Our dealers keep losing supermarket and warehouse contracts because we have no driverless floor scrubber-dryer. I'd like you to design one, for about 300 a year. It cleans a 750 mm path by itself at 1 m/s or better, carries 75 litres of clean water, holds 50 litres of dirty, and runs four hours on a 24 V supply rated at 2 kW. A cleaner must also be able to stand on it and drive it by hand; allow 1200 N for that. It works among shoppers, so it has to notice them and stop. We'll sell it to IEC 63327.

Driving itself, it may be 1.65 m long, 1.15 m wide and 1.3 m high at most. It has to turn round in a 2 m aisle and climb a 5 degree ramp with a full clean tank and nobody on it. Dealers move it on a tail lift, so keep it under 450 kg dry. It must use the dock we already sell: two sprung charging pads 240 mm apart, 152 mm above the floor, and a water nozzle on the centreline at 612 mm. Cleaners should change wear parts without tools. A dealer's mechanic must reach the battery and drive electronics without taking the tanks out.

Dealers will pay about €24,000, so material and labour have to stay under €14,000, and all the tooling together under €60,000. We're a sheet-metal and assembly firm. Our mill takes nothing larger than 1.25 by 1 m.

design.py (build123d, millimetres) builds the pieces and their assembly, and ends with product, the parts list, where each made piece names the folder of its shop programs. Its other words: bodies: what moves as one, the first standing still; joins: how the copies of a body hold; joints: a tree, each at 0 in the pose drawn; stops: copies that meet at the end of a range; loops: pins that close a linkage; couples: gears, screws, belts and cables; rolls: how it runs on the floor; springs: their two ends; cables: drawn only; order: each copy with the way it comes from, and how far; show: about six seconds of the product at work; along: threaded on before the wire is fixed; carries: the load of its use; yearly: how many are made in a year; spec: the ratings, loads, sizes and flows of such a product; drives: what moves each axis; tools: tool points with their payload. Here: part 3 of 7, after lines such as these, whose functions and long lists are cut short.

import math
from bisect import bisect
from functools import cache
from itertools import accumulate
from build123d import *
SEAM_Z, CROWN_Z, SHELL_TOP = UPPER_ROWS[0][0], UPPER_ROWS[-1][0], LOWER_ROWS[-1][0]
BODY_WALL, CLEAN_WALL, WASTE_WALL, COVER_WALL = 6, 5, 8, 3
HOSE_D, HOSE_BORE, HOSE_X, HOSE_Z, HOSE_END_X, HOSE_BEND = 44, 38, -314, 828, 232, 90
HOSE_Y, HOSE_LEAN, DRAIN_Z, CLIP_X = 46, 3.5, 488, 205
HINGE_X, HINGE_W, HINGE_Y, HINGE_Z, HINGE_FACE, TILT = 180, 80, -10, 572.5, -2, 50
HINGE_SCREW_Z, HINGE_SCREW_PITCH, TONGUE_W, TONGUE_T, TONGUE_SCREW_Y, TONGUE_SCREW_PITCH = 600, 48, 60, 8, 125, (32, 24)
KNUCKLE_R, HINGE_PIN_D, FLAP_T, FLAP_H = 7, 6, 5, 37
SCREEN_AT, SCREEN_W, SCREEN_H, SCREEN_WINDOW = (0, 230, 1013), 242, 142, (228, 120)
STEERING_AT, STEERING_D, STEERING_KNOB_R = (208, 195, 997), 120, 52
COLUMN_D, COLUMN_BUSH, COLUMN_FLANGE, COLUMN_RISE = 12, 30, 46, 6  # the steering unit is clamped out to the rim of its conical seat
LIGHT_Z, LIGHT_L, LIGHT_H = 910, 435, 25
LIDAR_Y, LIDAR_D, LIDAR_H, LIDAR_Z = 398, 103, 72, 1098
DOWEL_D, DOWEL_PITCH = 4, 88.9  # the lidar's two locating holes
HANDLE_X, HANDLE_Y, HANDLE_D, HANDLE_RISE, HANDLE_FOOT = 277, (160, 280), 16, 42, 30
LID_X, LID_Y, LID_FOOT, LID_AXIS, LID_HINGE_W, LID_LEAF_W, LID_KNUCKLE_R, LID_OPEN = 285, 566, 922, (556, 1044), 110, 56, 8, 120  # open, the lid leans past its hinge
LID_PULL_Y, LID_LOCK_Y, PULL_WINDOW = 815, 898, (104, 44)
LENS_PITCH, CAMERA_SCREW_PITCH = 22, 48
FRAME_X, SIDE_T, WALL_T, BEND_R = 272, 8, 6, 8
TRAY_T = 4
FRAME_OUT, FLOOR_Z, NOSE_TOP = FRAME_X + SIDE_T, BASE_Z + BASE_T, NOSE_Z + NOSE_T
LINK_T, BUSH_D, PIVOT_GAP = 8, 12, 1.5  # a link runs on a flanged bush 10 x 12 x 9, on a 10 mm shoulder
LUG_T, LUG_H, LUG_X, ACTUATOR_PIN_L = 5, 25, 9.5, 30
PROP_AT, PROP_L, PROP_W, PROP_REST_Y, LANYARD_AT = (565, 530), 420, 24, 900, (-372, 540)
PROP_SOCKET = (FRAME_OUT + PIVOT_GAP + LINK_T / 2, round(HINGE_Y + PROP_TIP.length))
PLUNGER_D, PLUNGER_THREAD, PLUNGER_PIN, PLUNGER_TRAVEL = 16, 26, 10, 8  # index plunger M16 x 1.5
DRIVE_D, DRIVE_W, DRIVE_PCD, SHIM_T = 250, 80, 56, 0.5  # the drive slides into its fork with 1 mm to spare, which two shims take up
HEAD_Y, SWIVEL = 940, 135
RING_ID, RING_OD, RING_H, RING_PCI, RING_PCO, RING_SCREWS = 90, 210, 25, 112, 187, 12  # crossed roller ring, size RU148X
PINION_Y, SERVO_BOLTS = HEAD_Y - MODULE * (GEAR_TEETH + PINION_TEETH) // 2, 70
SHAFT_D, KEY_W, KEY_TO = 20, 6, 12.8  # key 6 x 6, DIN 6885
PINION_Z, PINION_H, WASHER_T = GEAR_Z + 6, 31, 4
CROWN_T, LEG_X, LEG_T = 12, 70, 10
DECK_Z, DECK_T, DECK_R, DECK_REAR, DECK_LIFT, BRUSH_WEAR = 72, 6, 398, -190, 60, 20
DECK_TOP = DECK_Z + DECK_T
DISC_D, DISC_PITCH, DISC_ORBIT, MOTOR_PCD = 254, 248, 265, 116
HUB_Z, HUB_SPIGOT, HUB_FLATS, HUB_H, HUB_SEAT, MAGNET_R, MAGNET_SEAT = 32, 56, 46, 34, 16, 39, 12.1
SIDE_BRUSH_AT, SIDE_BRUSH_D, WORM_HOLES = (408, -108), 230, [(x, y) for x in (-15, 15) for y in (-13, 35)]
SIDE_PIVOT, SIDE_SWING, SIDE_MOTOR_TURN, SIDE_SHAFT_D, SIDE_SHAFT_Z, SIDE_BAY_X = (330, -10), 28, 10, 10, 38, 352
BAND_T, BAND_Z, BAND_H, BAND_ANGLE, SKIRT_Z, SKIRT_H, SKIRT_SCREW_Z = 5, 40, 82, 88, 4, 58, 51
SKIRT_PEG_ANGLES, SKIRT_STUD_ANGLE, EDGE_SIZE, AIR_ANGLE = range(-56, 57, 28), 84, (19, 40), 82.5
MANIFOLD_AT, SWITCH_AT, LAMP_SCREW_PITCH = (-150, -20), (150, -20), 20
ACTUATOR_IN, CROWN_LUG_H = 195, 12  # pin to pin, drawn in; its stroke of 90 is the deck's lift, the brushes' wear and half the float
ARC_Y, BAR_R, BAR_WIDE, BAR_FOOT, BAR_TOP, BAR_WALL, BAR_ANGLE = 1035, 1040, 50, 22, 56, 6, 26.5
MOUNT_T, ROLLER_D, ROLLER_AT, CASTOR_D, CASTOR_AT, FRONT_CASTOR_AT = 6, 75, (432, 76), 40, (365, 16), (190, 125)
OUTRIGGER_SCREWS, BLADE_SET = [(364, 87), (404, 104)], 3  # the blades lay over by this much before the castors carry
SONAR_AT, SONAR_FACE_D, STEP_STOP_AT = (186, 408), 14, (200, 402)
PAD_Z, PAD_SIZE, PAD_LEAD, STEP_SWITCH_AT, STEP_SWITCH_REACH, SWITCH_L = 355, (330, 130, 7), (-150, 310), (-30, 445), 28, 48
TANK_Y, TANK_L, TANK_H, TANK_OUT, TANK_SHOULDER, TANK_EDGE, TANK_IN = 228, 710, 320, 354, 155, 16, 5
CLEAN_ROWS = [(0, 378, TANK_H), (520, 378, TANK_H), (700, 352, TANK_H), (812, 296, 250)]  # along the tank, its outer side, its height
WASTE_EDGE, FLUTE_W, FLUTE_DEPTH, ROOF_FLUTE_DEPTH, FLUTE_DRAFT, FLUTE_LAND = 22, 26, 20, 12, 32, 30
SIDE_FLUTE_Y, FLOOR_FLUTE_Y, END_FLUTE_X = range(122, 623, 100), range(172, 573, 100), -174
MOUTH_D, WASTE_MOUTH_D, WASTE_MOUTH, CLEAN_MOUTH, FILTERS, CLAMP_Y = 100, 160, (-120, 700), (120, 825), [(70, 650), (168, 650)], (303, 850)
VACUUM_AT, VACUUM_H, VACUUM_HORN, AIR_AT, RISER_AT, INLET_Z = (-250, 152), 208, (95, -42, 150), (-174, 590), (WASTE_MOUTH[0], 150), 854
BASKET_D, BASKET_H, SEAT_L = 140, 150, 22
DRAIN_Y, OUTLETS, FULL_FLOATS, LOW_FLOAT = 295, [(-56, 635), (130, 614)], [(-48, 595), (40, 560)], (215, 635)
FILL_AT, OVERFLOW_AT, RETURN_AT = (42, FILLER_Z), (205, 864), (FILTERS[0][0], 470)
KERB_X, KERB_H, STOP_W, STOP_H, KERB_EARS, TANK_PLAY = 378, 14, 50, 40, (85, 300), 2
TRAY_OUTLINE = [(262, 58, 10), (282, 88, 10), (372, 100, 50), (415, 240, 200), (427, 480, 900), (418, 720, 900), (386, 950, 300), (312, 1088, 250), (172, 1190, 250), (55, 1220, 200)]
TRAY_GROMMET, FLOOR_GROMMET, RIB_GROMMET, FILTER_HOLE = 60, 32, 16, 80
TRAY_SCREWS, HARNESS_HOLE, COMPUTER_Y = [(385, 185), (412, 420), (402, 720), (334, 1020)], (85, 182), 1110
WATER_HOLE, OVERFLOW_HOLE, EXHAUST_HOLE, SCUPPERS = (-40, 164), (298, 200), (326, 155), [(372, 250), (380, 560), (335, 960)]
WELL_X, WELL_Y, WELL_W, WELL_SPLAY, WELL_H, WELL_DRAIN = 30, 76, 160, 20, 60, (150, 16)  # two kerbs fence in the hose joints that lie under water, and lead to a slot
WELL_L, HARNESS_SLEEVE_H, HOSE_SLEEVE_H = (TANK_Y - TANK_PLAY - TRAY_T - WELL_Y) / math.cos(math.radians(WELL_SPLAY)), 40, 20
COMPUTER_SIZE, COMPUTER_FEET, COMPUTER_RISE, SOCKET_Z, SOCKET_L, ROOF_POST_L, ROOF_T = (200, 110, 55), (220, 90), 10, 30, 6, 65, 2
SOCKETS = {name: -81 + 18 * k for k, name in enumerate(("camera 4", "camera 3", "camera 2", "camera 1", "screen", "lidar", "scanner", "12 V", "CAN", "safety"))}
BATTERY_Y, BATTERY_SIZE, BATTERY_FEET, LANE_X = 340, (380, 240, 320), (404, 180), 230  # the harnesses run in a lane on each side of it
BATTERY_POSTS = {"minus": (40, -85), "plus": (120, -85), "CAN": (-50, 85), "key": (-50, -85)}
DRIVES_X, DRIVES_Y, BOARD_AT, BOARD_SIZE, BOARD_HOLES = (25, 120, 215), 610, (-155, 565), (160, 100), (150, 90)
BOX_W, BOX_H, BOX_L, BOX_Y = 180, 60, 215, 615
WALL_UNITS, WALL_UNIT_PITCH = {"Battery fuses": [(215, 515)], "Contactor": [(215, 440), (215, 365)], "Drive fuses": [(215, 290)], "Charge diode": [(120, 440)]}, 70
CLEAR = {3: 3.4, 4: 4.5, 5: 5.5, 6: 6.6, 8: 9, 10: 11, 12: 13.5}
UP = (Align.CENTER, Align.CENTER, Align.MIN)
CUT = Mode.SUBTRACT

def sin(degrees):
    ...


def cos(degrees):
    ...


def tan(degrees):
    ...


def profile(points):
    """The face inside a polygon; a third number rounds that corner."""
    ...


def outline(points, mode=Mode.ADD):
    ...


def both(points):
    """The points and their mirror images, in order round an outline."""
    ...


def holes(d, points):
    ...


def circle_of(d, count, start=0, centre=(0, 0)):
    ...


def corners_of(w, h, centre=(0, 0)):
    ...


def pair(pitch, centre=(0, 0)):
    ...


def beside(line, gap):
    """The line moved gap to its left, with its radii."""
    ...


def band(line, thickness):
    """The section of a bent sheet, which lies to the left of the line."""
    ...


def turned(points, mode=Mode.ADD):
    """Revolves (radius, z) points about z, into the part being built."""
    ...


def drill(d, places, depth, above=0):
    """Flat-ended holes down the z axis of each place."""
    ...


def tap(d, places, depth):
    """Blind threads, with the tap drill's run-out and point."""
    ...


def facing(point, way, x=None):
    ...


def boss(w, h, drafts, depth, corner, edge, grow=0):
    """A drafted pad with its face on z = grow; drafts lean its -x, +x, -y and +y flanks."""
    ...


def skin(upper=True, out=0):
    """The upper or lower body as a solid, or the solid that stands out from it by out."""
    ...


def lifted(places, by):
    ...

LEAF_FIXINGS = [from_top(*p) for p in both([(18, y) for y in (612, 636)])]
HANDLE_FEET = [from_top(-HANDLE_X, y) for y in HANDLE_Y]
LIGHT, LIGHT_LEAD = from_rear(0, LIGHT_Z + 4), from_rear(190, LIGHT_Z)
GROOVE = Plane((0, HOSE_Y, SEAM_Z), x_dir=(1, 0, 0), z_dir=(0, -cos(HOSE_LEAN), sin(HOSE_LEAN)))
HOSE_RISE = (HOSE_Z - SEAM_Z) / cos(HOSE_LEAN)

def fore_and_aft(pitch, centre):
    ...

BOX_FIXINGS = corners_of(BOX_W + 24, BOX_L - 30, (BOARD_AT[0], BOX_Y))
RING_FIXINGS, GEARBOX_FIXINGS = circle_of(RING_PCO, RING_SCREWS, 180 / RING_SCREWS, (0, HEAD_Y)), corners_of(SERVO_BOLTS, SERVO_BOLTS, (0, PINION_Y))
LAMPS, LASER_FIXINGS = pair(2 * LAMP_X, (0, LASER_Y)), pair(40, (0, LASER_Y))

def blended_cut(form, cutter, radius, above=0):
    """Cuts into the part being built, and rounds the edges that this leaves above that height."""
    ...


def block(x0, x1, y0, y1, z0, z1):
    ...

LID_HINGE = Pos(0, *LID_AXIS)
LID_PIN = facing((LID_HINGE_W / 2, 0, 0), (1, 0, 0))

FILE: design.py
def make_lid_hinge_leaf():
    local, stop = LID_HINGE.inverse(), 180 - LID_OPEN
    with BuildPart() as leaf:
        with BuildSketch(Plane.YZ):
            Circle(LID_KNUCKLE_R)
            heel = [(r * cos(stop - relief), r * sin(stop - relief)) for r, relief in ((20, 4), (22, 0), (30, 0), (30, 14))]  # only its tip bears on the base
            outline([(0, 0), *heel, (38, -2, 20), (92, -17, 3), (92, -50), (12, -50), (12, -6), (0, -6)])
        extrude(amount=LID_LEAF_W / 2, both=True)
        add(local * skin(True, COVER_WALL), mode=CUT)
        drill(CLEAR[6], [LID_PIN], LID_HINGE_W)
        drill(CLEAR[4], [local * p for p in LEAF_FIXINGS], 2, 8)
        drill(8, [local * p for p in lifted(LEAF_FIXINGS, 27)], 20)
    return leaf.part


def make_grab_handle():
    a, b = (HANDLE_FEET[0].inverse() * foot for foot in HANDLE_FEET)
    rise = lambda foot, by: (foot * Pos(0, 0, by)).position
    top = [rise(a, HANDLE_RISE), rise(b, HANDLE_RISE)]
    with BuildPart() as handle:
        with BuildLine() as path:
            FilletPolyline(rise(a, -4), *top, rise(b, -4), radius=20)
        with BuildSketch(Plane.XY.offset(-4)):
            Circle(HANDLE_D / 2)
        sweep(path=path.line)
        add([foot * revolved([(0, -4), (HANDLE_FOOT / 2, -4), (HANDLE_FOOT / 2, 4, 2), (HANDLE_D / 2 - 1, 17), (0, 17)]) for foot in (a, b)])
        add(HANDLE_FEET[0].inverse() * skin(), mode=CUT)
        drill(7, lifted([a, b], 16), 20)
    return handle.part


def steering_blank():
    r = STEERING_D / 2
    return revolved([(COLUMN_D / 2, 0), (15, 0), (15, 10, 1), (r, 13, 5), (r, 26, 5), (r - 14, 26, 3), (r - 24, 19, 6), (COLUMN_D / 2, 19)])


def make_steering_wheel():
    with BuildPart() as wheel:
        add(steering_blank())
        drill(4, [facing((15, 0, 5), (1, 0, 0))], 12, 1)
        tap(5, [Pos(0, STEERING_KNOB_R, 26)], 8)
    return wheel.part


# ---------------------------------------------------------------- tanks and their tray

COMPUTER_FIXINGS = corners_of(*COMPUTER_FEET, (0, COMPUTER_Y))


def make_tank_tray():
    """What is spilt before the kerb leaves by the scuppers, outside the side plates. What leaks in the well leaves by its slot, behind the frame's rear wall:
    0.4 l/s from a slipped fill hose stands 13 mm deep there, under the kerb and the sleeves' rims. Every open hole over the electrics lies outside both."""
    with BuildPart() as tray:
        with BuildSketch():
            outline(both(TRAY_OUTLINE))
            for side in (1, -1):
                with Locations((side * HINGE_X, 90)):
                    RectangleRounded(TONGUE_W + 8, 116, 4, mode=CUT)
            holes(7, both(TRAY_SCREWS))
            holes(CLEAR[6], [(0, y) for y in CLAMP_Y])
            holes(CLEAR[5], circle_of(54, 3, 0, VACUUM_AT))
            holes(36, [VACUUM_AT])  # the motor draws its dry cooling air here
            holes(TRAY_GROMMET, [HARNESS_HOLE, RISER_AT, EXHAUST_HOLE])
            holes(FLOOR_GROMMET, [WATER_HOLE, OVERFLOW_HOLE])
            holes(20, both(SCUPPERS))
            with Locations((WELL_X, WELL_Y + 2)):
                RectangleRounded(*WELL_DRAIN, 4, mode=CUT)
            with Locations((HOSE_X, DRAIN_Y - 15)):
                SlotCenterToCenter(30, 58, 90, mode=CUT)
            with Locations(PROP_SOCKET):
                Rectangle(LINK_T + 3, 16, mode=CUT)
            holes(4, COMPUTER_FIXINGS)
            holes(CLEAR[8], [LANYARD_AT])
        extrude(amount=TRAY_T)
    return tray.part


def make_tray_kerb():
    """Welded tight across the tray; its ears are the tanks' rear stops."""
    ears = [p for x in reversed(KERB_EARS) for p in ((x + 18, KERB_H, 3), (x + 15, STOP_H, 6), (x - 15, STOP_H, 6), (x - 18, KERB_H, 3))]
    with BuildPart() as kerb:
        with BuildSketch():
            outline(both([(KERB_X, 0), (KERB_X, KERB_H, 3), *ears]))
        extrude(amount=TRAY_T)
    return kerb.part


def make_well_kerb():
    with BuildPart() as kerb:
        with BuildSketch():
            outline([(0, 0), (WELL_L, 0), (WELL_L, WELL_H, 10), (0, WELL_H, 10)])
        extrude(amount=TRAY_T)
    return kerb.part


def make_tank_stop():
    with BuildPart() as stop:
        with BuildSketch():
            outline(both([(STOP_W / 2, 0), (STOP_W / 2, STOP_H - 10, 6)]))
        extrude(amount=WALL_T)
    return stop.part


def tank_section(side, y, out, height, wall, lean=1):
    """lean is the share of the wall that shows in an end face where the side and top slope toward it."""
    inner, outer, top = side * (TANK_IN + wall), side * (out - lean * wall), height - lean * wall
    return Plane.XZ.offset(-y) * profile([(inner, wall, TANK_EDGE - wall), (outer, wall, TANK_EDGE - wall), (outer, top, TANK_SHOULDER - wall), (inner, top, TANK_EDGE - wall)])


def upright_flute(x, y, along):
    """The corners of a rib in the waste tank's plan, which runs anticlockwise; it draws up and down out of the mould."""
    half, lip = FLUTE_W / 2, FLUTE_W / 2 + FLUTE_DEPTH * tan(FLUTE_DRAFT)
    corners = [(-lip, 0, WASTE_EDGE - 2), (-half, FLUTE_DEPTH, half), (half, FLUTE_DEPTH, half), (lip, 0, WASTE_EDGE - 2)]
    return [(x + s * along[0] - depth * along[1], y + s * along[1] + depth * along[0], r) for s, depth, r in corners]


@cache
def waste_form(wall=0):
    inner, outer = -TANK_IN, -TANK_OUT
    plan = [(outer, 0), *upright_flute(END_FLUTE_X, 0, (1, 0)), (inner, 0, WASTE_EDGE), *(p for y in SIDE_FLUTE_Y for p in upright_flute(inner, y, (0, 1))),
            (inner, TANK_L, WASTE_EDGE), *upright_flute(END_FLUTE_X, TANK_L, (-1, 0)), (outer, TANK_L)]
    level_flutes = [*((outer + FLUTE_LAND, y, 0, 1, FLUTE_DEPTH) for y in FLOOR_FLUTE_Y), *((outer + TANK_SHOULDER + 10, y, TANK_H, -1, ROOF_FLUTE_DEPTH) for y in FLOOR_FLUTE_Y[:2])]
    with BuildPart() as form:
        with BuildSketch(Plane.XY.offset(wall)):
            outline([(outer + wall, wall), *beside(plan, wall)[1:-1], (outer + wall, TANK_L - wall)])
        extrude(amount=TANK_H - 2 * wall)
        fillet(form.faces().sort_by(Axis.X)[0].edges().sort_by(Axis.Z)[-1], TANK_SHOULDER - wall)
        fillet(form.faces().sort_by(Axis.X)[0].edges().sort_by(Axis.Z)[0], WASTE_EDGE - 2 - wall)
        fillet(form.faces().sort_by(Axis.Z)[0].edges().sort_by(Axis.X)[-1], WASTE_EDGE - 4 - wall)  # runs on all round the floor, ends and roof
        ribs = [facing(((inner - FLUTE_LAND + end) / 2, y, z + way * depth), (0, 0, way))
                * boss(inner - FLUTE_LAND - end - 2 * depth * tan(FLUTE_DRAFT), FLUTE_W, (FLUTE_DRAFT,) * 4, depth + 2, 6, 6, wall) for end, y, z, way, depth in level_flutes]
        blended_cut(form, Compound(ribs), 10 - wall, -1)
    return form.part


@cache
def clean_form(wall=0):
    rear, wide, knee, nose = CLEAN_ROWS
    with BuildPart() as form:
        loft([tank_section(1, rear[0] + wall, *rear[1:], wall), tank_section(1, *wide, wall), tank_section(1, knee[0] - wall / 4, *knee[1:], wall), tank_section(1, nose[0] - wall, *nose[1:], wall, 0.6)], ruled=True)
        fillet([e for face in form.faces().sort_by(Axis.Y)[::len(form.faces()) - 1] for e in face.edges()], TANK_EDGE - 4 - wall)
    return form.part


TANK = Pos(0, TANK_Y, SEAM_Z)
TANK_TOP = SEAM_Z + TANK_H


def on_tank_rear(x, z):
    return facing((x, TANK_Y, z), (0, -1, 0), (0, 0, -1))


def on_tank_top(x, y):
    return facing((x, y, TANK_TOP), (0, 0, 1), (0, -1, 0))


AIR_OUTLET, WASTE_INLET, DRAIN = on_tank_top(*AIR_AT), on_tank_rear(RISER_AT[0], INLET_Z), facing((HOSE_X, DRAIN_Y, SEAM_Z), (0, 0, -1), (0, -1, 0))
FLOATS = [on_tank_top(*FULL_FLOATS[0]), on_tank_rear(*LOW_FLOAT), on_tank_top(*FULL_FLOATS[1])]
WASTE_HOLES = [(38, [AIR_OUTLET, WASTE_INLET, DRAIN]), (30, [on_tank_rear(*OUTLETS[0])]), (22, FLOATS[:1])]
CLEAN_HOLES = [(30, [on_tank_rear(*OUTLETS[1])]), (22, [*FLOATS[1:], on_tank_top(*RETURN_AT)]), (25, [on_tank_rear(*FILL_AT), on_tank_rear(*OVERFLOW_AT)])]
WASTE_MOUTHS, CLEAN_MOUTHS = [(WASTE_MOUTH_D, [WASTE_MOUTH])], [(MOUTH_D, [CLEAN_MOUTH]), (FILTER_HOLE, FILTERS)]


def tank(form, wall, fittings, mouths):
    with BuildPart() as shell:
        add(form(0))
        add(form(wall), mode=CUT)
        for d, places in fittings + [(d, [Pos(x, y, TANK_TOP) for x, y in points]) for d, points in mouths]:
            drill(d, [TANK.inverse() * place for place in places], wall + 1)
    return shell.part


def make_waste_tank():
    """52 l at the level switch, 50 mm under the ball's seat. Under 15 kPa of vacuum its arched shoulder and ribs keep the wall under 5 MPa, 7 at the ribs' ends."""
    return tank(waste_form, WASTE_WALL, WASTE_HOLES, WASTE_MOUTHS)


def make_clean_tank():
    """75 l at the overflow's lip."""
    return tank(clean_form, CLEAN_WALL, CLEAN_HOLES, CLEAN_MOUTHS)


def make_tank_clamp():
    with BuildPart() as bar:
        with BuildSketch():
            RectangleRounded(110, 40, 10)
            holes(CLEAR[6], [(0, 0)])
        extrude(amount=LUG_T)
    return bar.part


# ---------------------------------------------------------------- electrics

def make_control_board():
    with BuildPart() as board:
        with BuildSketch():
            RectangleRounded(*BOARD_SIZE, 3)
            holes(3.2, corners_of(*BOARD_HOLES))
        extrude(amount=1.6)
    return board.part


def make_electronics_cover():
    half = BOX_W / 2
    with BuildPart() as cover:
        with BuildSketch(Plane.XZ):
            outline(band([(-half - 20, 0), (-half, 0, 5), (-half, BOX_H, 3), (half, BOX_H, 3), (half, 0, 5), (half + 20, 0)], 2))
        extrude(amount=BOX_L / 2, both=True)
        drill(CLEAR[5], [Pos(x - BOARD_AT[0], y - BOX_Y, 2) for x, y in BOX_FIXINGS], 2)
    return cover.part


def make_computer_roof():
    """Its apron stands between the clean tank and the computer."""
    half, length = COMPUTER_FEET[0] / 2 + 12, COMPUTER_SIZE[1] / 2
    with BuildPart() as roof:
        with BuildSketch(Plane.YZ):
            outline(band([(-length - 3, -ROOF_POST_L - EAR_T), (-length - 3, 0, 3), (length + 12, 0)], ROOF_T))
        extrude(amount=half, both=True)
        with BuildSketch():
            for side in (1, -1):
                outline([(side * half, length - 3), (side * half, length + 12), (side * (half - 34), length + 12)])  # to pass the body's floor
        extrude(amount=ROOF_T, mode=CUT)
        drill(CLEAR[4], [Pos(x, y, ROOF_T) for x, y in corners_of(*COMPUTER_FEET)], ROOF_T)
    return roof.part


# ---------------------------------------------------------------- standard parts

QUARTER_INCH = 6.35
CAP_HEAD = {3: (5.5, 2.5), 4: (7, 3), 5: (8.5, 4), 6: (10, 5), QUARTER_INCH: (9.5, 4.76), 8: (13, 6), 10: (16, 8), 12: (18, 10)}  # across, key
BUTTON_HEAD = {3: (5.7, 1.65, 2), 4: (7.6, 2.2, 2.5), 5: (9.5, 2.75, 3), 6: (10.5, 3.3, 4), 8: (14, 4.4, 5)}  # across, high, key
COLLAR = {4: 9.4, 5: 11.8, 6: 13.6}
LOCK_NUT = {4: (7, 3.2, 5), 5: (8, 4.7, 6.2), 6: (10, 5.2, 7), 8: (13, 6.8, 9.2)}  # flats, height of the hexagon, height
SHOULDER = {6: (5, 9.5, 10, 4.5, 3), 8: (6, 11, 13, 5.5, 4), 10: (8, 13, 16, 7, 5), 12: (10, 16, 18, 8, 6)}  # thread, its length, head across, high, key
CONTACT_WASHER_T, RING_LUG_T, RING_LUG_END = 1.6, 2, (20.5, 0, 3.4)


def shank(d, length):
    return [(0, -length), (0.42 * d, -length), (d / 2, 0.08 * d - length), (d / 2, 0)]


def hexagon(flats, z0, z1, mode=Mode.ADD):
    add(Solid.extrude(Pos(0, 0, z0) * profile(circle_of(flats / cos(30), 6)), (0, 0, z1 - z0)), mode=mode)


def rod(d, z0, z1, at=Pos(), mode=Mode.ADD):
    add(at * Solid.make_cylinder(d / 2, z1 - z0, Plane.XY.offset(z0)), mode=mode)


def slab(w, l, z0, z1, corner, centre=(0, 0), mode=Mode.ADD):
    add(Solid.extrude(Pos(*centre, z0) * profile([(x, y, corner) for x, y in both([(w / 2, -l / 2), (w / 2, l / 2)])]), (0, 0, z1 - z0)), mode=mode)


def revolved(points):
    with BuildPart() as part:
        turned(points)
    return part.part


def ring(bore, outside, z0, z1):
    return revolved([(bore / 2, z0), (outside / 2, z0), (outside / 2, z1), (bore / 2, z1)])


@cache
def cap_screw(d, length):
    across, key = CAP_HEAD[d]
    with BuildPart() as screw:
        turned([*shank(d, length), (across / 2, 0), (across / 2, 0.9 * d), (across / 2 - 0.1 * d, d), (0, d)])
        hexagon(key, 0.45 * d, d, CUT)
    return screw.part


@cache
def button_screw(d, length, collar=False):
    across, high, key = BUTTON_HEAD[d]
    rim = [(COLLAR[d] / 2, 0), (COLLAR[d] / 2, 0.2 * high), (across / 2, 0.2 * high)] if collar else [(across / 2, 0), (across / 2, 0.15 * high)]
    with BuildPart() as screw:
        turned([*shank(d, length), *rim, (0.38 * across, 0.78 * high, high), (0.2 * across + 0.1 * d, high), (0, high)])
        hexagon(key, 0.4 * high, high, CUT)
    return screw.part


@cache
def set_screw(d, length):
    with BuildPart() as screw:
        turned([*shank(d, length), (0, 0)])
        hexagon(d / 2, -0.6 * d, 0, CUT)
    return screw.part


@cache
def countersunk_screw(d, length):
    with BuildPart() as screw:
        turned([*shank(d, length)[:-1], (d / 2, -0.62 * d), (1.12 * d, 0), (0, 0)])
        hexagon(BUTTON_HEAD[d][2], -0.4 * d, 0, CUT)
    return screw.part


def threaded_rod(d, length):
    return revolved([*shank(d, length), (0, 0)])


@cache
def shoulder_screw(d, length):
    thread, reach, across, high, key = SHOULDER[d]
    with BuildPart() as screw:
        turned([*shank(thread, reach), (d / 2 - 0.02, 0), (d / 2 - 0.02, length), (across / 2, length), (across / 2, length + high - 0.5), (across / 2 - 0.5, length + high), (0, length + high)])
        hexagon(key, length + 0.4 * high, length + high, CUT)
    return screw.part


@cache
def lock_nut(d):
    flats, low, high = LOCK_NUT[d]
    with BuildPart() as nut:
        hexagon(flats, 0, low)
        turned([(0, low), (0.47 * flats, low), (0.4 * flats, high), (0, high)])
        rod(d, 0, high, mode=CUT)
    return nut.part


def panel_nut(d, flats, high):
    with BuildPart() as nut:
        hexagon(flats, 0, high)
        rod(d, 0, high, mode=CUT)
    return nut.part


@cache
def insert(d, length=6):
    return ring(d, d + 1, -length, 0)


@cache
def grooved_pin(d, length):
    """Over its swaged ridges, as fitted."""
    r = d / 2 + 0.02
    return revolved([(0, -length), (r - 0.5, -length), (r, 0.8 - length), (r, -0.5), (r - 0.5, 0), (0, 0)])


@cache
def bush(d):
    """As fitted: it is sold oversize, and takes its size from the H7 hole."""
    r = d / 2
    return revolved([(r + 0.02, -LINK_T), (r + 0.8, -LINK_T), (r + 1, 0.6 - LINK_T), (r + 1, 0), (r + 4, 0), (r + 4, 1), (r + 0.02, 1)])


def make_hinge_pin():
    """As fitted, still pressing on its hole; free, it is 6.7 across."""
    r = HINGE_PIN_D / 2 + 0.02
    with BuildPart() as pin:
        turned([(r - 1.2, 0), (r - 0.6, 0), (r, 1.3), (r, HINGE_W - 1.3), (r - 0.6, HINGE_W), (r - 1.2, HINGE_W)])
        slab(0.7, HINGE_PIN_D, 0, HINGE_W, 0, (0, -r), CUT)
    return pin.part


def make_lanyard_eye():
    with BuildPart() as terminal:
        add(ring(8.4, 16, 0, 3))
        slab(6, 8, 0, 3, 0, (0, -10))
        rod(6, 12, 34, facing((0, 0, 3.2), (0, -1, 0)))
    return terminal.part


def make_ring_lug():
    with BuildPart() as lug:
        with BuildSketch():
            outline([(-5.5, -5.5, 5), (6, -5.5), (13, -2), (13, 2), (6, 5.5), (-5.5, 5.5, 5)])
            holes(6.4, [(0, 0)])
        extrude(amount=RING_LUG_T)
        barrel = facing((0, 0, RING_LUG_END[2]), (1, 0, 0))
        rod(6.6, 11.5, RING_LUG_END[0], barrel)
        rod(4.8, 13, RING_LUG_END[0], barrel, CUT)
    return lug.part


def make_tee_nut():
    return revolved([(3, -BODY_WALL), (3.75, -BODY_WALL), (3.75, 0), (8, 0), (8, 1.2), (3, 1.2)])


def standoff(d, length):
    with BuildPart() as spacer:
        hexagon(CAP_HEAD[d][0], 0, length)
        rod(d, -2 * d, 0)
        rod(d, length - 2 * d - 1, length, mode=CUT)
    return spacer.part


def flatted_shaft(z0, z1, flat_from, flat_to, d=8):
    """A shaft with a flat for the set screw."""
    with BuildPart() as shaft:
        rod(d, z0, z1)
        slab(2, d, flat_from, flat_to, 0, (d / 2 + 0.5, 0), CUT)
    return shaft.part


def star(d, z0, z1, lobes):
    rod(d, z0, z1)
    for x, y in circle_of(1.16 * d, lobes):
        rod(0.36 * d, z0, z1, Pos(x, y), CUT)


def make_star_knob():
    with BuildPart() as knob:
        star(48, 13, 24, 6)
        turned([*shank(8, 16), (8, 0), (8, 10), (12, 13), (12, 24), (10, 26), (0, 26)])
    return knob.part

def make_blade_knob():
    with BuildPart() as knob:
        star(20, 3, 14, 6)
        turned([*shank(5, 12), (6, 0), (6, 4), (0, 4)])
    return knob.part


def make_castor_knob():
    with BuildPart() as knob:
        star(32, 4, 14, 7)
        rod(16, 0, 4)
        rod(8, 0, 14, mode=CUT)
    return knob.part


# ---------------------------------------------------------------- bought drives

SERVO_SHOULDER, GEARBOX_W, GEARBOX_H = PINION_Z + PINION_H - NOSE_TOP, 100, 95
MOTOR_H, FLANGE_T, MOTOR_SHOULDER = 140, 10, HUB_Z + HUB_H - DECK_TOP
OUTER_HOLES = [facing((x, y - HEAD_Y, 0), (0, 0, -1)) for x, y in RING_FIXINGS]
GEARBOX_TAPS = [facing((x, y, 0), (0, 0, -1)) for x, y in corners_of(SERVO_BOLTS, SERVO_BOLTS)]
STATOR_TAPS = [facing((x, y, side * (LEG_X - SHIM_T)), (0, 0, side)) for side in (1, -1) for x, y in circle_of(DRIVE_PCD, 4, 45)]
WORM_TAPS = [facing((x, y, 0), (0, 0, -1)) for x, y in WORM_HOLES]
VACUUM_TAPS = [facing((x, y, 0), (0, 0, -1)) for x, y in circle_of(54, 3)]
RING_SINK, BRUSH_SET_SCREW = 8.6, facing((12.5, 0, 57), (1, 0, 0))


def make_outer_ring():
    with BuildPart() as outer:
        turned([(74, 0), (RING_OD / 2, 0), (RING_OD / 2, RING_H - 1), (RING_OD / 2 - 1, RING_H), (74, RING_H)])
        drill(CLEAR[8], OUTER_HOLES, RING_H)
        drill(14, OUTER_HOLES, RING_SINK)
    return outer.part


def make_inner_ring():
    places = [Pos(x, y, RING_H) for x, y in circle_of(RING_PCI, RING_SCREWS, 180 / RING_SCREWS)]
    with BuildPart() as inner:
        add(ring(RING_ID, 147.8, 0, RING_H))
        drill(CLEAR[8], places, RING_H)
        drill(14, places, RING_SINK)
    return inner.part


def keyed_shaft(top, shoulder, length):
    """A gear unit's output: a 20 mm end with its key and a tapped centre."""
    with BuildPart() as shaft:
        turned([(0, shoulder - length), (9.5, shoulder - length), (9.99, shoulder - length + 0.5), (9.99, shoulder), (12.5, shoulder), (12.5, top), (0, top)])
        slab(6, KEY_W - 0.04, shoulder - length + 2, shoulder - 2, 0, (9.5, 0))
        drill(8, [facing((0, 0, shoulder - length), (0, 0, -1))], 18)
    return shaft.part


def make_swivel_gearbox():
    with BuildPart() as case:
        slab(GEARBOX_W, GEARBOX_W, 0, GEARBOX_H, 8)
        rod(50, -10, 0)
        rod(25.1, -10, 40, mode=CUT)
        drill(8, GEARBOX_TAPS, 18)
    return case.part


def make_swivel_servo():
    with BuildPart() as motor:
        slab(62, 62, 0, 110, 6)
        slab(60, 60, 110, 150, 10)  # brake
        rod(56, 150, 180)  # encoder
        for z in (90, 130):
            rod(18, -2, 14, facing((-31, 0, z), (-1, 0, 0)))  # plugs for power, and for brake and encoder
    return motor.part


def make_wheel_stator():
    face = LEG_X - SHIM_T
    half = [(39, face), (40, face - 1), (40, 62), (60, 62, 4), (65, 46), (90, 46, 3), (90, DRIVE_W / 2 + 0.5), (80, DRIVE_W / 2 + 0.5)]
    with BuildPart() as case:
        turned([(0, face), *half, *((p[0], -p[1], *p[2:]) for p in reversed(half)), (0, -face)])
        for z in (54, -54):
            rod(15, 58, 76, facing((0, 0, z), (0, 1, 0)))  # glands for power, and for brake and encoder
        drill(10, STATOR_TAPS, 18)
        hexagon(6, -face, 6 - face, CUT)  # with a flat battery, a key through the fork's leg frees the brake here
    return case.part


def make_wheel_hub():
    return ring(160.2, 214, -DRIVE_W / 2, DRIVE_W / 2)


def make_drive_tyre():
    r = DRIVE_D / 2
    grooves = [p for z in (-21, -7, 7, 21) for p in ((r, z - 2), (r - 4, z - 1), (r - 4, z + 1), (r, z + 2))]  # the water leaves by these
    return revolved([(107, -DRIVE_W / 2), (r, -DRIVE_W / 2, 10), *grooves, (r, DRIVE_W / 2, 10), (107, DRIVE_W / 2)])


def make_brush_motor():
    with BuildPart() as case:
        turned([(12.55, -8), (30, -8), (30, 0), (68, 0), (68, FLANGE_T), (50, FLANGE_T), (50, 50), (46, 52), (46, MOTOR_H, 6), (0, MOTOR_H), (0, 30), (12.55, 30)])
        drill(CLEAR[6], [Pos(x, y, FLANGE_T) for x, y in circle_of(MOTOR_PCD, 4, 45)], FLANGE_T)
        rod(16, 40, 56, facing((0, 0, 105), (0, -1, 0)))
    return case.part


def make_disc_block():
    top = HUB_Z + HUB_SEAT
    with BuildPart() as disc:
        turned([(0, 30), (DISC_D / 2 - 6, 30), (DISC_D / 2 - 6, top - 6, 3), (60, top), (0, top)])
        with BuildSketch(Plane.XY.offset(30)):
            Circle(HUB_SPIGOT / 2 + 0.2)
            Rectangle(HUB_FLATS + 0.4, 80, mode=Mode.INTERSECT)
            with PolarLocations(89, 6):
                Circle(7)  # water falls through
        extrude(amount=top, mode=CUT)
    return disc.part


def make_disc_bristles():
    return revolved([(98, 30), (62, 30), (58, 0), (DISC_D / 2, 0), (DISC_D / 2 - 8, 30)])


def make_worm_motor():
    with BuildPart() as case:
        slab(42, 66, 0, 40, 5, (0, 11))
        rod(38, 44, 108, facing((0, 0, 21), (0, 1, 0)))
        rod(SIDE_SHAFT_D + 0.1, 0, 25, mode=CUT)
        drill(4, WORM_TAPS, 9)
    return case.part


def make_side_brush():
    with BuildPart() as brush:
        turned([(30, 36), (SIDE_BRUSH_D / 2 - 36, 0), (SIDE_BRUSH_D / 2, 0), (SIDE_BRUSH_D / 2 - 2, 8), (50, 52), (30, 52)])
        with Locations(*(Rot(0, 0, a) * Pos(90, 0, 0) for a in range(0, 360, 15))):
            Box(70, 4, 60, align=UP, mode=CUT)  # between the tufts
        turned([(0, 34), (52, 34), (52, 54, 6), (14, 54), (14, 61), (SIDE_SHAFT_D / 2, 61), (SIDE_SHAFT_D / 2, SIDE_SHAFT_Z), (0, SIDE_SHAFT_Z)])
        drill(4, [BRUSH_SET_SCREW], 10, 2)
    return brush.part


def eye(d, width, pin, z):
    across = facing((0, 0, z), (1, 0, 0))
    rod(d, -width / 2, width / 2, across)
    rod(pin, -width, width, across, CUT)


def make_actuator_case():
    with BuildPart() as case:
        slab(17, 16, 0, 17, 0)
        eye(19, 2 * LUG_X - 0.6, 6.1, 0)
        slab(82, 42, 17, 47, 16, (19, 0))
        rod(33, 47, ACTUATOR_IN - 20)
        rod(38, 47, 105, Pos(38, 0))
        rod(18.1, 40, ACTUATOR_IN, mode=CUT)
    return case.part


def make_actuator_rod():
    with BuildPart() as ram:
        rod(18, 45 - ACTUATOR_IN, 0)
        eye(19, 2 * LUG_X - 0.6, 8, 0)
    return ram.part


def make_rod_bush():
    return ring(6.1, 8, 0.3 - LUG_X, LUG_X - 0.3)


def gas_tube(ram, d, length):
    with BuildPart() as tube:
        rod(8, 0, 20)
        eye(16, 9.6, 8.1, 0)
        turned([(0, 20), (d / 2, 20, 3), (d / 2, length, 2), (ram / 2 + 0.05, length), (ram / 2 + 0.05, 30), (0, 30)])
    return tube.part


def gas_rod(d, length):
    with BuildPart() as ram:
        rod(8, 0, 20)
        rod(d, 20, length)
        eye(16, 9.6, 8.1, 0)
    return ram.part


def make_vacuum_motor():
    with BuildPart() as motor:
        turned([(18, 0), (35, 0), (35, 38), (45, 42), (45, 110), (65, 116, 6), (65, 188, 10), (HOSE_BORE / 2, 194), (HOSE_BORE / 2, VACUUM_H), (16, VACUUM_H), (16, 190), (0, 190), (0, 30), (18, 30)])
        horn = facing(VACUUM_HORN, (1, 0, 0))  # the wet working air leaves here, past the motor
        rod(HOSE_BORE, -VACUUM_HORN[0], 0, horn)
        rod(32, -40, 0, horn, CUT)
        drill(5, VACUUM_TAPS, 10)
    return motor.part


# ---------------------------------------------------------------- castors and locks

CASTOR_TRAIL, CASTOR_AXLE = 11, BLADE_SET + CASTOR_D / 2 - BAR_TOP


def make_castor_stem():
    """It screws 4 mm up or down in its plate, to set the blades' pitch and take up their wear; the knob or nut locks it."""
    with BuildPart() as stem:
        turned([(0, -12), (6, -12), (6, -10), (4, -10), (4, -6), (12, -6), (12, -4), (4, -4), (4, 20), (0, 20)])
        hexagon(4, 16, 20, CUT)
    return stem.part


def make_castor_fork():
    axle = facing((0, -CASTOR_TRAIL, CASTOR_AXLE), (1, 0, 0))
    with BuildPart() as fork:
        with BuildSketch(Plane.YZ):
            outline([(12, -6.1), (-16, -6.1), (-CASTOR_TRAIL - 7, CASTOR_AXLE - 7, 5), (-CASTOR_TRAIL + 6, CASTOR_AXLE - 7, 5), (12, -14)])
        extrude(amount=12, both=True)
        slab(19, 60, -60, -9.9, 0, mode=CUT)
        rod(8.1, -10, -6, mode=CUT)
        rod(6, -12, 12, axle)
    return fork.part


def make_castor_wheel():
    return revolved([(3.05, -9), (CASTOR_D / 2, -9, 4), (CASTOR_D / 2, 9, 4), (3.05, 9)])


def make_lock_barrel():
    return revolved([(6.05, -12), (9.5, -12), (9.5, 0), (11.5, 0), (11, 3), (6.05, 3)])


def make_lock_plug():
    with BuildPart() as plug:
        turned([(0, -15), (8, -15), (8, -12.2), (6, -12.2), (6, 3.2), (8, 3.2), (7, 4.2), (0, 4.2)])
        slab(1.5, 8, 0, 5, 0, mode=CUT)
        slab(6, 6, -16.9, -15, 1.5)  # drives the cam
        drill(4, flipped([Pos()], -16.9), 10)
    return plug.part


def make_lock_cam():
    with BuildPart() as cam:
        slab(18, 52, -17, -15, 8, (0, 17))
        slab(6.1, 6.1, -17, -15, 1.5, mode=CUT)
    return cam.part


def make_latch_barrel():
    with BuildPart() as barrel:
        turned([*shank(PLUNGER_D, PLUNGER_THREAD), (0, 0)])
        hexagon(19, 0, 8)
        rod(PLUNGER_PIN + 0.06, -PLUNGER_THREAD, 8, mode=CUT)
    return barrel.part


def make_latch_pin():
    """Its knob is pulled through the notch in the shell's nose."""
    return revolved([*shank(PLUNGER_PIN, PLUNGER_THREAD + PLUNGER_TRAVEL)[:-1], (PLUNGER_PIN / 2, 8.3), (9.5, 8.3), (9.5, 20, 6), (15.5, 25, 3), (15.5, 37.3, 9), (0, 37.3)])


def make_lid_pull():
    with BuildPart() as pull:
        slab(PULL_WINDOW[0] + 12, PULL_WINDOW[1] + 12, 0, 2, 8)
        slab(PULL_WINDOW[0] - 3, PULL_WINDOW[1] - 5, -20, 0, 7)
        slab(PULL_WINDOW[0] - 7, PULL_WINDOW[1] - 9, -18, 2, 5, mode=CUT)
    return pull.part


# ---------------------------------------------------------------- water and air

def pipe(points, outside, bore, radius):
    with BuildLine(mode=Mode.PRIVATE) as path:
        FilletPolyline(*points, radius=radius)
    add(Solid.sweep(Face(Wire.make_circle(outside / 2, Plane(points[0], z_dir=path.line % 0)), [Wire.make_circle(bore / 2, Plane(points[0], z_dir=path.line % 0))]), path.wire()))


def tank_elbow(out, along, inside, groove=False):
    with BuildPart() as elbow:
        pipe([(0, 0, -inside), (0, 0, out), (along, 0, out)], HOSE_BORE, 32, 22)
        add(ring(34, 48, 0, 4))
        if groove:
            add(ring(HOSE_BORE - 1.2, 40, -15, -11), mode=CUT)
    return elbow.part


SPIGOT_L = 27


def make_wall_spigot():
    return revolved([(16, -20), (21, -20), (21, 0), (24, 0), (24, 5), (HOSE_BORE / 2, 5), (HOSE_BORE / 2, SPIGOT_L - 3), (HOSE_BORE / 2 - 1, SPIGOT_L), (16, SPIGOT_L)])


def make_riser_elbow():
    with BuildPart() as elbow:
        pipe([(0, 0, 16), (0, 0, 48), (50, 0, 48)], HOSE_BORE, 32, 24)
        turned([(21, 0), (27, 0), (27, 19), (16, 19), (16, 16), (21, 16)])
    return elbow.part


BALL_D, CAGE_L = 48, 135


def make_float_cage():
    """It hangs under the air elbow, whose level mouth is the seat that the ball rises onto."""
    r, room = HOSE_BORE / 2, BALL_D / 2 + 2
    with BuildPart() as cage:
        turned([(r, -9), (r + 2, -9), (r + 2, -SEAT_L), (room + 3, -SEAT_L - 6), (room + 3, -CAGE_L), (8, -CAGE_L), (8, 3 - CAGE_L), (room, 3 - CAGE_L), (room, -SEAT_L - 8), (r, -SEAT_L - 2),
                (r, -14.8), (r - 0.5, -14.8), (r, -11.2)])  # the bead snaps into the elbow's groove
        slab(2, 50, -SEAT_L, -9, 0, mode=CUT)
        slab(50, 2, -SEAT_L, -9, 0, mode=CUT)
        for x, y in circle_of(2 * room + 3, 8):
            rod(12, 10 - CAGE_L, -SEAT_L - 12, Pos(x, y), CUT)
    return cage.part


def make_float_ball():
    with BuildPart() as ball:
        Sphere(BALL_D / 2)
    return ball.part


def make_debris_basket():
    """It lifts straight out by its bar; a key in the neck turns its window to the inlet."""
    r = BASKET_D / 2
    with BuildPart() as basket:
        turned([(r - 2, 3), (r + 5.5, 3), (r + 5.5, 0), (r, 0), (r, -BASKET_H, 6), (0, -BASKET_H), (0, 2 - BASKET_H), (r - 2, 2 - BASKET_H, 4)])
        slab(BASKET_D - 2, 12, -3, 3, 0)
        slab(8.6, 8, 0, 3, 0, (0, r + 6), CUT)
        rod(HOSE_D, r - 12, r + 1, facing((0, 0, INLET_Z - TANK_TOP - BASKET_SEAT), (0, -1, 0)), CUT)
        with Locations(*(Rot(0, 0, a) * Pos(r, 0, 10 - BASKET_H) for a in range(0, 360, 10))):
            Box(8, 2, 55, align=UP, mode=CUT)
    return basket.part


def strainer(reach):
    """A tank outlet whose wire strainer ends reach inside the wall."""
    with BuildPart() as outlet:
        turned([(4, 22), (6, 22), (6, 4), (22, 4), (22, 0), (15, 0), (15, -8), (8, -8), (8, 55 - reach), (14, 55 - reach), (14, -reach, 4), (0, -reach), (0, 1 - reach), (13, 1 - reach, 3), (13, 53 - reach), (4, 53 - reach)])
        for x, y in circle_of(27, 8):
            rod(5, 7 - reach, 48 - reach, Pos(x, y), CUT)
    return outlet.part


def make_level_switch():
    return revolved([(0, 14), (5, 14), (5, 4), (17, 4), (17, 0), (11, 0), (11, -10), (5, -10), (5, -30), (9, -30, 2), (9, -80, 2), (0, -80)])


def hose_tail(bore, hole):
    r = bore / 2
    return revolved([(r, 24), (r + 1.5, 24), (r + 1.5, 4), (17, 4), (17, 0), (hole / 2, 0), (hole / 2, -CLEAN_WALL), (r, -CLEAN_WALL)])


def make_tank_neck():
    r = MOUTH_D / 2
    return revolved([(r - 4, -CLEAN_WALL), (r, -CLEAN_WALL), (r, 0), (r + 9, 0), (r + 9, 4), (r, 4), (r, 20), (r - 4, 20)])


BASKET_SEAT = 16


def make_waste_neck():
    r, ledge = WASTE_MOUTH_D / 2, BASKET_D / 2 + 1
    with BuildPart() as neck:
        turned([(ledge, -WASTE_WALL), (r, -WASTE_WALL), (r, 0), (r + 8, 0), (r + 8, 4), (r, 4), (r, 20), (r - 4, 20), (r - 4, BASKET_SEAT), (ledge, BASKET_SEAT)])
        slab(8, 4, BASKET_SEAT, 19, 0, (0, ledge + 3.5))  # the basket's key
    return neck.part


def tank_cap(d, vent=0):
    r = d / 2
    return revolved([(r, 6), (r + 5, 6), (r + 5, 25, 3), (vent / 2, 25), (vent / 2, 20), (r, 20)])


def grommet(hole, wall):
    r = hole / 2
    return revolved([(r - 3, -wall - 1.2), (r + 1, -wall - 1.2), (r + 1, -wall), (r, -wall), (r, 0), (r + 3, 0), (r + 3, 2, 1), (r - 3, 2, 1.5)])


def sleeve(hole, wall, height):
    """A grommet with a neck, which is tied and sealed with mastic round what passes through it."""
    r = hole / 2
    return revolved([(r - 3, -wall - 1.2), (r + 1, -wall - 1.2), (r + 1, -wall), (r, -wall), (r, 0), (r + 3, 0), (r + 3, 2, 1), (r, 3), (r - 1, height), (r - 3, height)])


def make_filter():
    """The bowl stays in the tank with both its hoses; the cartridge, which isn't drawn, comes out under the lid"""
    r = FILTER_HOLE / 2
    with BuildPart() as bowl:
        turned([(0, -200), (36, -200, 10), (36, -CLEAN_WALL), (r, -CLEAN_WALL), (r, 0), (r + 6, 0), (r + 6, 4), (36, 4), (36, 36), (0, 36)])
        rod(12, -52, 52, facing((0, 0, 14), (0, 1, 0)))
        rod(8, -52, 52, facing((0, 0, 14), (0, 1, 0)), CUT)
        rod(62, -192, 36, mode=CUT)
    return bowl.part


def make_filter_lid():
    return revolved([(36, 24), (41, 24), (41, 40, 3), (0, 40), (0, 36), (36, 36)])


def make_filler_port():
    """The dock's nozzle or a hose's plug opens it, to fill the clean tank under pressure or to let it run empty without power; its poppet isn't drawn"""
    with BuildPart() as port:
        with BuildSketch():
            outline(both([(42, -27, 4), (24, 34, 20)]))
        extrude(amount=5)
        turned([(0, -40), (11, -40), (11, -20), (15, -20), (15, 5), (22, 5), (22, 24), (0, 24)])
        turned([(0, -40), (9.5, -40), (9.5, -4), (15, 4), (15, 24), (0, 24)], CUT)
    return port.part


def make_nozzle():
    with BuildPart() as nozzle:
        hexagon(14, 0, 8)
        rod(10, -8, 0)
        rod(8, 8, 24)
        rod(4, -8, 24, mode=CUT)
    return nozzle.part


CUFF_D, CUFF_L, CAP_L = 41, 110, 14
HOSE_FRAME = GROOVE.location


def make_drain_hose():
    corner = (DRAIN_Z - SEAM_Z) / cos(HOSE_LEAN)
    start = GROOVE.to_local_coords(Vector(HOSE_X, DRAIN_Y - 25, DRAIN_Z))
    with BuildLine() as path:
        FilletPolyline(start, (HOSE_X, corner, 0), (HOSE_X, 40, 0), radius=HOSE_BEND)
        FilletPolyline((HOSE_X, 40, 0), (HOSE_X, HOSE_RISE, 0), (HOSE_END_X - 4, HOSE_RISE, 0), radius=HOSE_BEND)
    wire = path.wire()
    with BuildPart() as hose:
        with BuildSketch(Plane(wire @ 0, z_dir=wire % 0)):
            Circle(CUFF_D / 2)
        sweep(path=wire)
        add([facing(wire @ (s / wire.length), wire % (s / wire.length)) * Solid.make_cylinder(HOSE_D / 2, 5) for s in range(250, int(wire.length) - CUFF_L, 10)])  # ribs
        with BuildSketch(Plane(wire @ 0, z_dir=wire % 0)):
            Circle(HOSE_BORE / 2)
        sweep(path=wire, mode=CUT)
    return hose.part


def make_hose_cap():
    with BuildPart() as cap:
        turned([(0, -CAP_L), (HOSE_BORE / 2 - 1, -CAP_L), (HOSE_BORE / 2 + 0.4, 4 - CAP_L), (HOSE_BORE / 2 + 0.4, 0), (HOSE_D / 2 - 1, 0), (HOSE_D / 2 - 1, 4, 2), (0, 4)])
        with BuildSketch(Plane.XZ.rotated((0, 0, -35))):
            outline(band([(18, 3), (48, 3, 18), (48, -38, 18), (CUFF_D / 2 + 0.2, -38)], -2.5))  # the loop that it is pulled by
        extrude(amount=4, both=True)
    return cap.part


def make_hose_clip():
    with BuildPart() as clip:
        add(ring(CUFF_D, HOSE_D - 0.2, -8, 8))
        add(block(-HOSE_D / 2, -CUFF_D / 2, -10, 10, -8, 8))
        add(block(9, 30, -30, 30, -9, 9), mode=CUT)
        stem = facing((-HOSE_D / 2, 0, 0), (-1, 0, 0))
        add(stem * revolved([(0, 0), (2.95, 0), (2.95, 6.6), (3.4, 6.6), (2.4, 11), (0, 11)]))
        add(stem * block(-0.8, 0.8, -4, 4, 1, 11), mode=CUT)  # the barb's halves spring together
    return clip.part


def make_hose_clamp():
    with BuildPart() as clamp:
        add(ring(CUFF_D, CUFF_D + 1.6, -4.5, 4.5))
        rod(9, -10, 10, facing((CUFF_D / 2 + 4.8, 0, 0), (0, 1, 0)))
    return clamp.part


def make_bumper_tube():
    r, z, (depth, height) = DECK_R + BAND_T, DECK_TOP, EDGE_SIZE
    with BuildPart() as tube:
        with BuildSketch(Plane.XZ.rotated((0, 0, 92 - BAND_ANGLE))):
            outline([(r, z), (r + depth, z, 16), (r + depth, z + height, 16), (r, z + height)])
        revolve(axis=Axis.Z, revolution_arc=2 * BAND_ANGLE - 4)
    return tube.part


def make_level():
    return revolved([(0, 0), (12, 0), (12, 6, 2), (0, 7)])


# ---------------------------------------------------------------- electric units

EAR_T = 4


def unit(w, l, h, fixings, posts=(), post=(12, 10), screw=5):
    """A boxed unit on a foot plate; posts are its terminals or sockets."""
    with BuildPart() as case:
        slab(w, l, 0, h, 4)
        slab(max(w, 2 * max(x for x, _ in fixings) + 14), max(l, 2 * max(y for _, y in fixings) + 14), 0, EAR_T, 4)
        drill(CLEAR[screw], [Pos(x, y, EAR_T) for x, y in fixings], EAR_T)
        for x, y in posts:
            rod(post[0], h, h + post[1], Pos(x, y))
    return case.part


FUSE_POSTS = [(x, y) for y in (-16, 16) for x in (-17, 0, 17)]
CONTACTOR_POSTS = {"in": (-15, 0), "out": (15, 0), "coil": (0, 17)}


def make_fuse_box():
    return unit(54, 56, 26, pair(WALL_UNIT_PITCH), FUSE_POSTS, (10, 10))


def make_battery():
    w, l, h = BATTERY_SIZE
    with BuildPart() as case:
        slab(w, l, 0, h, 6)
        slab(BATTERY_FEET[0] + 24, l - 20, 0, EAR_T, 6)
        drill(CLEAR[8], [Pos(x, y, EAR_T) for x, y in corners_of(*BATTERY_FEET)], EAR_T)
        for x, y in BATTERY_POSTS.values():
            rod(22, h, h + 12, Pos(x, y))
        for x, _ in pair(w - 50):
            with BuildSketch(Plane.YZ.offset(x)):
                outline(band([(-50, h), (-50, h + 30, 8), (50, h + 30, 8), (50, h)], 8))  # handles, for two people or a sling
            extrude(amount=8, both=True)
    return case.part


DRIVE_POSTS = {"minus": (10, -50), "plus": (30, -50), "CAN in": (-30, -50), "CAN out": (-10, -50), "motor": (30, 50), "second motor": (10, 50), "third motor": (-10, 50), "signal": (-30, 50)}
DRIVE_SOCKETS = {"torque off": (-22, 73, 20), "encoder": (22, 73, 20)}


def make_motor_drive():
    with BuildPart() as case:
        add(unit(85, 130, 36, fore_and_aft(146, (0, 0)), DRIVE_POSTS.values()))
        for x in range(-32, 33, 8):
            slab(2.5, 70, 36, 48, 0, (x, 0))  # fins
        for at in DRIVE_SOCKETS.values():
            rod(12, -8, 0, facing(at, (0, 1, 0)))
    return case.part


def make_computer():
    """Its sockets face forward, away from the tanks, and each lead dips before its plug."""
    with BuildPart() as case:
        add(unit(*COMPUTER_SIZE, corners_of(*COMPUTER_FEET), screw=4))
        for x in SOCKETS.values():
            rod(14, 0, SOCKET_L, facing((x, COMPUTER_SIZE[1] / 2, SOCKET_Z), (0, 1, 0)))
    return case.part


def make_pump():
    with BuildPart() as pump:
        add(unit(50, 60, 20, pair(80)))
        rod(56, -55, 25, facing((0, 0, 42), (0, 1, 0)))
        rod(66, 25, 60, facing((0, 0, 42), (0, 1, 0)))
        for y in (34, 52):
            rod(12, 0, 48, facing((0, y, 42), (1, 0, 0)))
    return pump.part


def make_valve():
    with BuildPart() as valve:
        add(unit(36, 36, 28, pair(60), [(0, 0)], (30, 34)))
        rod(12, -36, 36, facing((0, 0, 16), (0, 1, 0)))
    return valve.part


CAMERA_TAPS = [Pos(x, 0, 0) for x, _ in pair(CAMERA_SCREW_PITCH)]
LASER_TAPS = [facing((x, 0, 0), (0, 0, -1)) for x, _ in LASER_FIXINGS]
LAMP_TAPS = [facing((x, 0, 0), (0, 0, -1)) for x, _ in pair(LAMP_SCREW_PITCH)]
FOOT_TAP = [facing((0, 0, 0), (0, 0, -1))]


def make_camera():
    with BuildPart() as camera:
        slab(58, 24, -22, 0, 5)
        for x, _ in pair(LENS_PITCH):
            rod(11, 0, COVER_WALL, Pos(x, 0))
        drill(3, CAMERA_TAPS, 7)
    return camera.part


def make_lidar():
    r = LIDAR_D / 2
    with BuildPart() as lidar:
        turned([(0, 0), (r, 0), (r, 19), (0, 19)])
        drill(QUARTER_INCH, FOOT_TAP, 9)
        drill(DOWEL_D + 0.1, [facing((x, 0, 0), (0, 0, -1)) for x, _ in pair(DOWEL_PITCH)], 5.5)
    return lidar.part


def make_lidar_window():
    return revolved([(0, 19), (LIDAR_D / 2 - 1, 19), (LIDAR_D / 2 - 1, 57), (0, 57)])


def make_lidar_cap():
    return revolved([(0, 57), (LIDAR_D / 2, 57), (LIDAR_D / 2, LIDAR_H, 3), (0, LIDAR_H)])


def make_laser_scanner():
    with BuildPart() as scanner:
        slab(80, 80, 0, 52, 10)
        turned([(0, 52), (33, 52), (39, 88), (39, 95, 3), (0, 95)])
        drill(4, LASER_TAPS, 8)
    return scanner.part


def make_headlight():
    axis = facing((0, 0, 34), (0, 1, 0))
    with BuildPart() as lamp:
        add(axis * revolved([(0, -22), (16, -22, 6), (25, 8), (25, 18), (22, 18), (0, 20)]))
        with Locations(*(axis * Rot(0, 0, a) * Pos(18, 0, -4) for a in range(160, 381, 20))):
            Box(13, 2, 28)  # fins
        slab(LAMP_SCREW_PITCH + 12, 16, 0, 20, 4)
        drill(4, LAMP_TAPS, 8)
    return lamp.part


GLASS = (214, 116)


def make_screen_case():
    with BuildPart() as case:
        slab(SCREEN_W, SCREEN_H, 0, 5, 8)
        slab(SCREEN_WINDOW[0] - 8, SCREEN_WINDOW[1] - 12, -20, 0, 6)
        slab(*(size + 3 for size in GLASS), 2, 5, 3, mode=CUT)
    return case.part


def make_screen_glass():
    with BuildPart() as glass:
        slab(*GLASS, 2, 4.5, 2)
    return glass.part


def make_light_bar():
    with BuildPart() as bar:
        with BuildSketch(Plane.XY.offset(-40)):
            SlotOverall(LIGHT_L, LIGHT_H)
        extrude(amount=60)
        add(LIGHT.inverse() * skin(True, COVER_WALL + 4), mode=Mode.INTERSECT)
        add(LIGHT.inverse() * skin(True, COVER_WALL), mode=CUT)
    return bar.part


def make_stop_button():
    return revolved([(0, -16), (11, -16), (11, 0), (15, 0), (15, 11), (11, 11), (11, 20), (20, 22), (20, 34, 7), (0, 37)])


def make_key_switch():
    return revolved([(0, -16), (11, -16), (11, 0), (15, 0), (14, 9), (8.05, 9), (8.05, -6), (0, -6)])


def make_key():
    with BuildPart() as key:
        with BuildSketch(Plane.XZ):
            outline(both([(5, 9), (5, 15), (14, 20, 5), (14, 40, 8)]))
            holes(5, [(0, 33)])
        extrude(amount=2.5, both=True)
        rod(16, -5.9, 10)
    return key.part


def make_contact_block():
    with BuildPart() as contacts:
        rod(29, 0, 15)
        slab(28, 36, 15, 42, 3)
        rod(22, 0, 14, mode=CUT)
    return contacts.part


def make_push_button():
    return revolved([(0, -22), (5, -22), (5, -12), (6, -12), (6, 0), (7.5, 0), (7, 1.5), (4.5, 1.5), (4.5, 3.5, 1), (0, 3.5)])


def make_toggle():
    return revolved([(0, -26), (5.5, -26), (5.5, -12), (6, -12), (6, 0), (9, 0), (9, 4), (5, 8), (2.5, 10), (4, 30, 3), (0, 31)])


def make_encoder():
    r, shaft = COLUMN_BUSH / 2, COLUMN_D / 2 + 0.03
    return revolved([(0, -45), (20, -45), (20, -8), (COLUMN_FLANGE / 2 - 2, -8), (COLUMN_FLANGE / 2 - 2, -COVER_WALL), (r, -COVER_WALL), (r, COLUMN_RISE - 0.5), (shaft, COLUMN_RISE - 0.5), (shaft, -35), (0, -35)])


def make_encoder_nut():
    with BuildPart() as nut:
        add(panel_nut(COLUMN_BUSH, 36, 5))
        add(ring(COLUMN_BUSH, COLUMN_FLANGE, 0, 1.5))
    return nut.part


def make_presence_pad():
    with BuildPart() as pad:
        slab(*PAD_SIZE[:2], 0, PAD_SIZE[2], 5)
    return pad.part


def proximity_switch(reach):
    """Its lock nut is set reach behind its face."""
    with BuildPart() as switch:
        rod(18, -reach, SWITCH_L - reach)
        hexagon(24, 0, 4)
    return switch.part


def make_steering_knob():
    return revolved([*shank(5, 7), (6, 0), (6, 8), (13, 20, 10), (13, 38, 9), (0, 38)])


def make_hub_cap():
    return revolved([(0, 0), (11, 0), (10.5, 3, 2), (0, 4)])


def make_sonar():
    return revolved([(0, -28), (9, -28), (9, -12), (11, -12), (11, 0), (15, 0), (13, 3), (SONAR_FACE_D / 2, 3), (SONAR_FACE_D / 2, -8), (0, -8)])
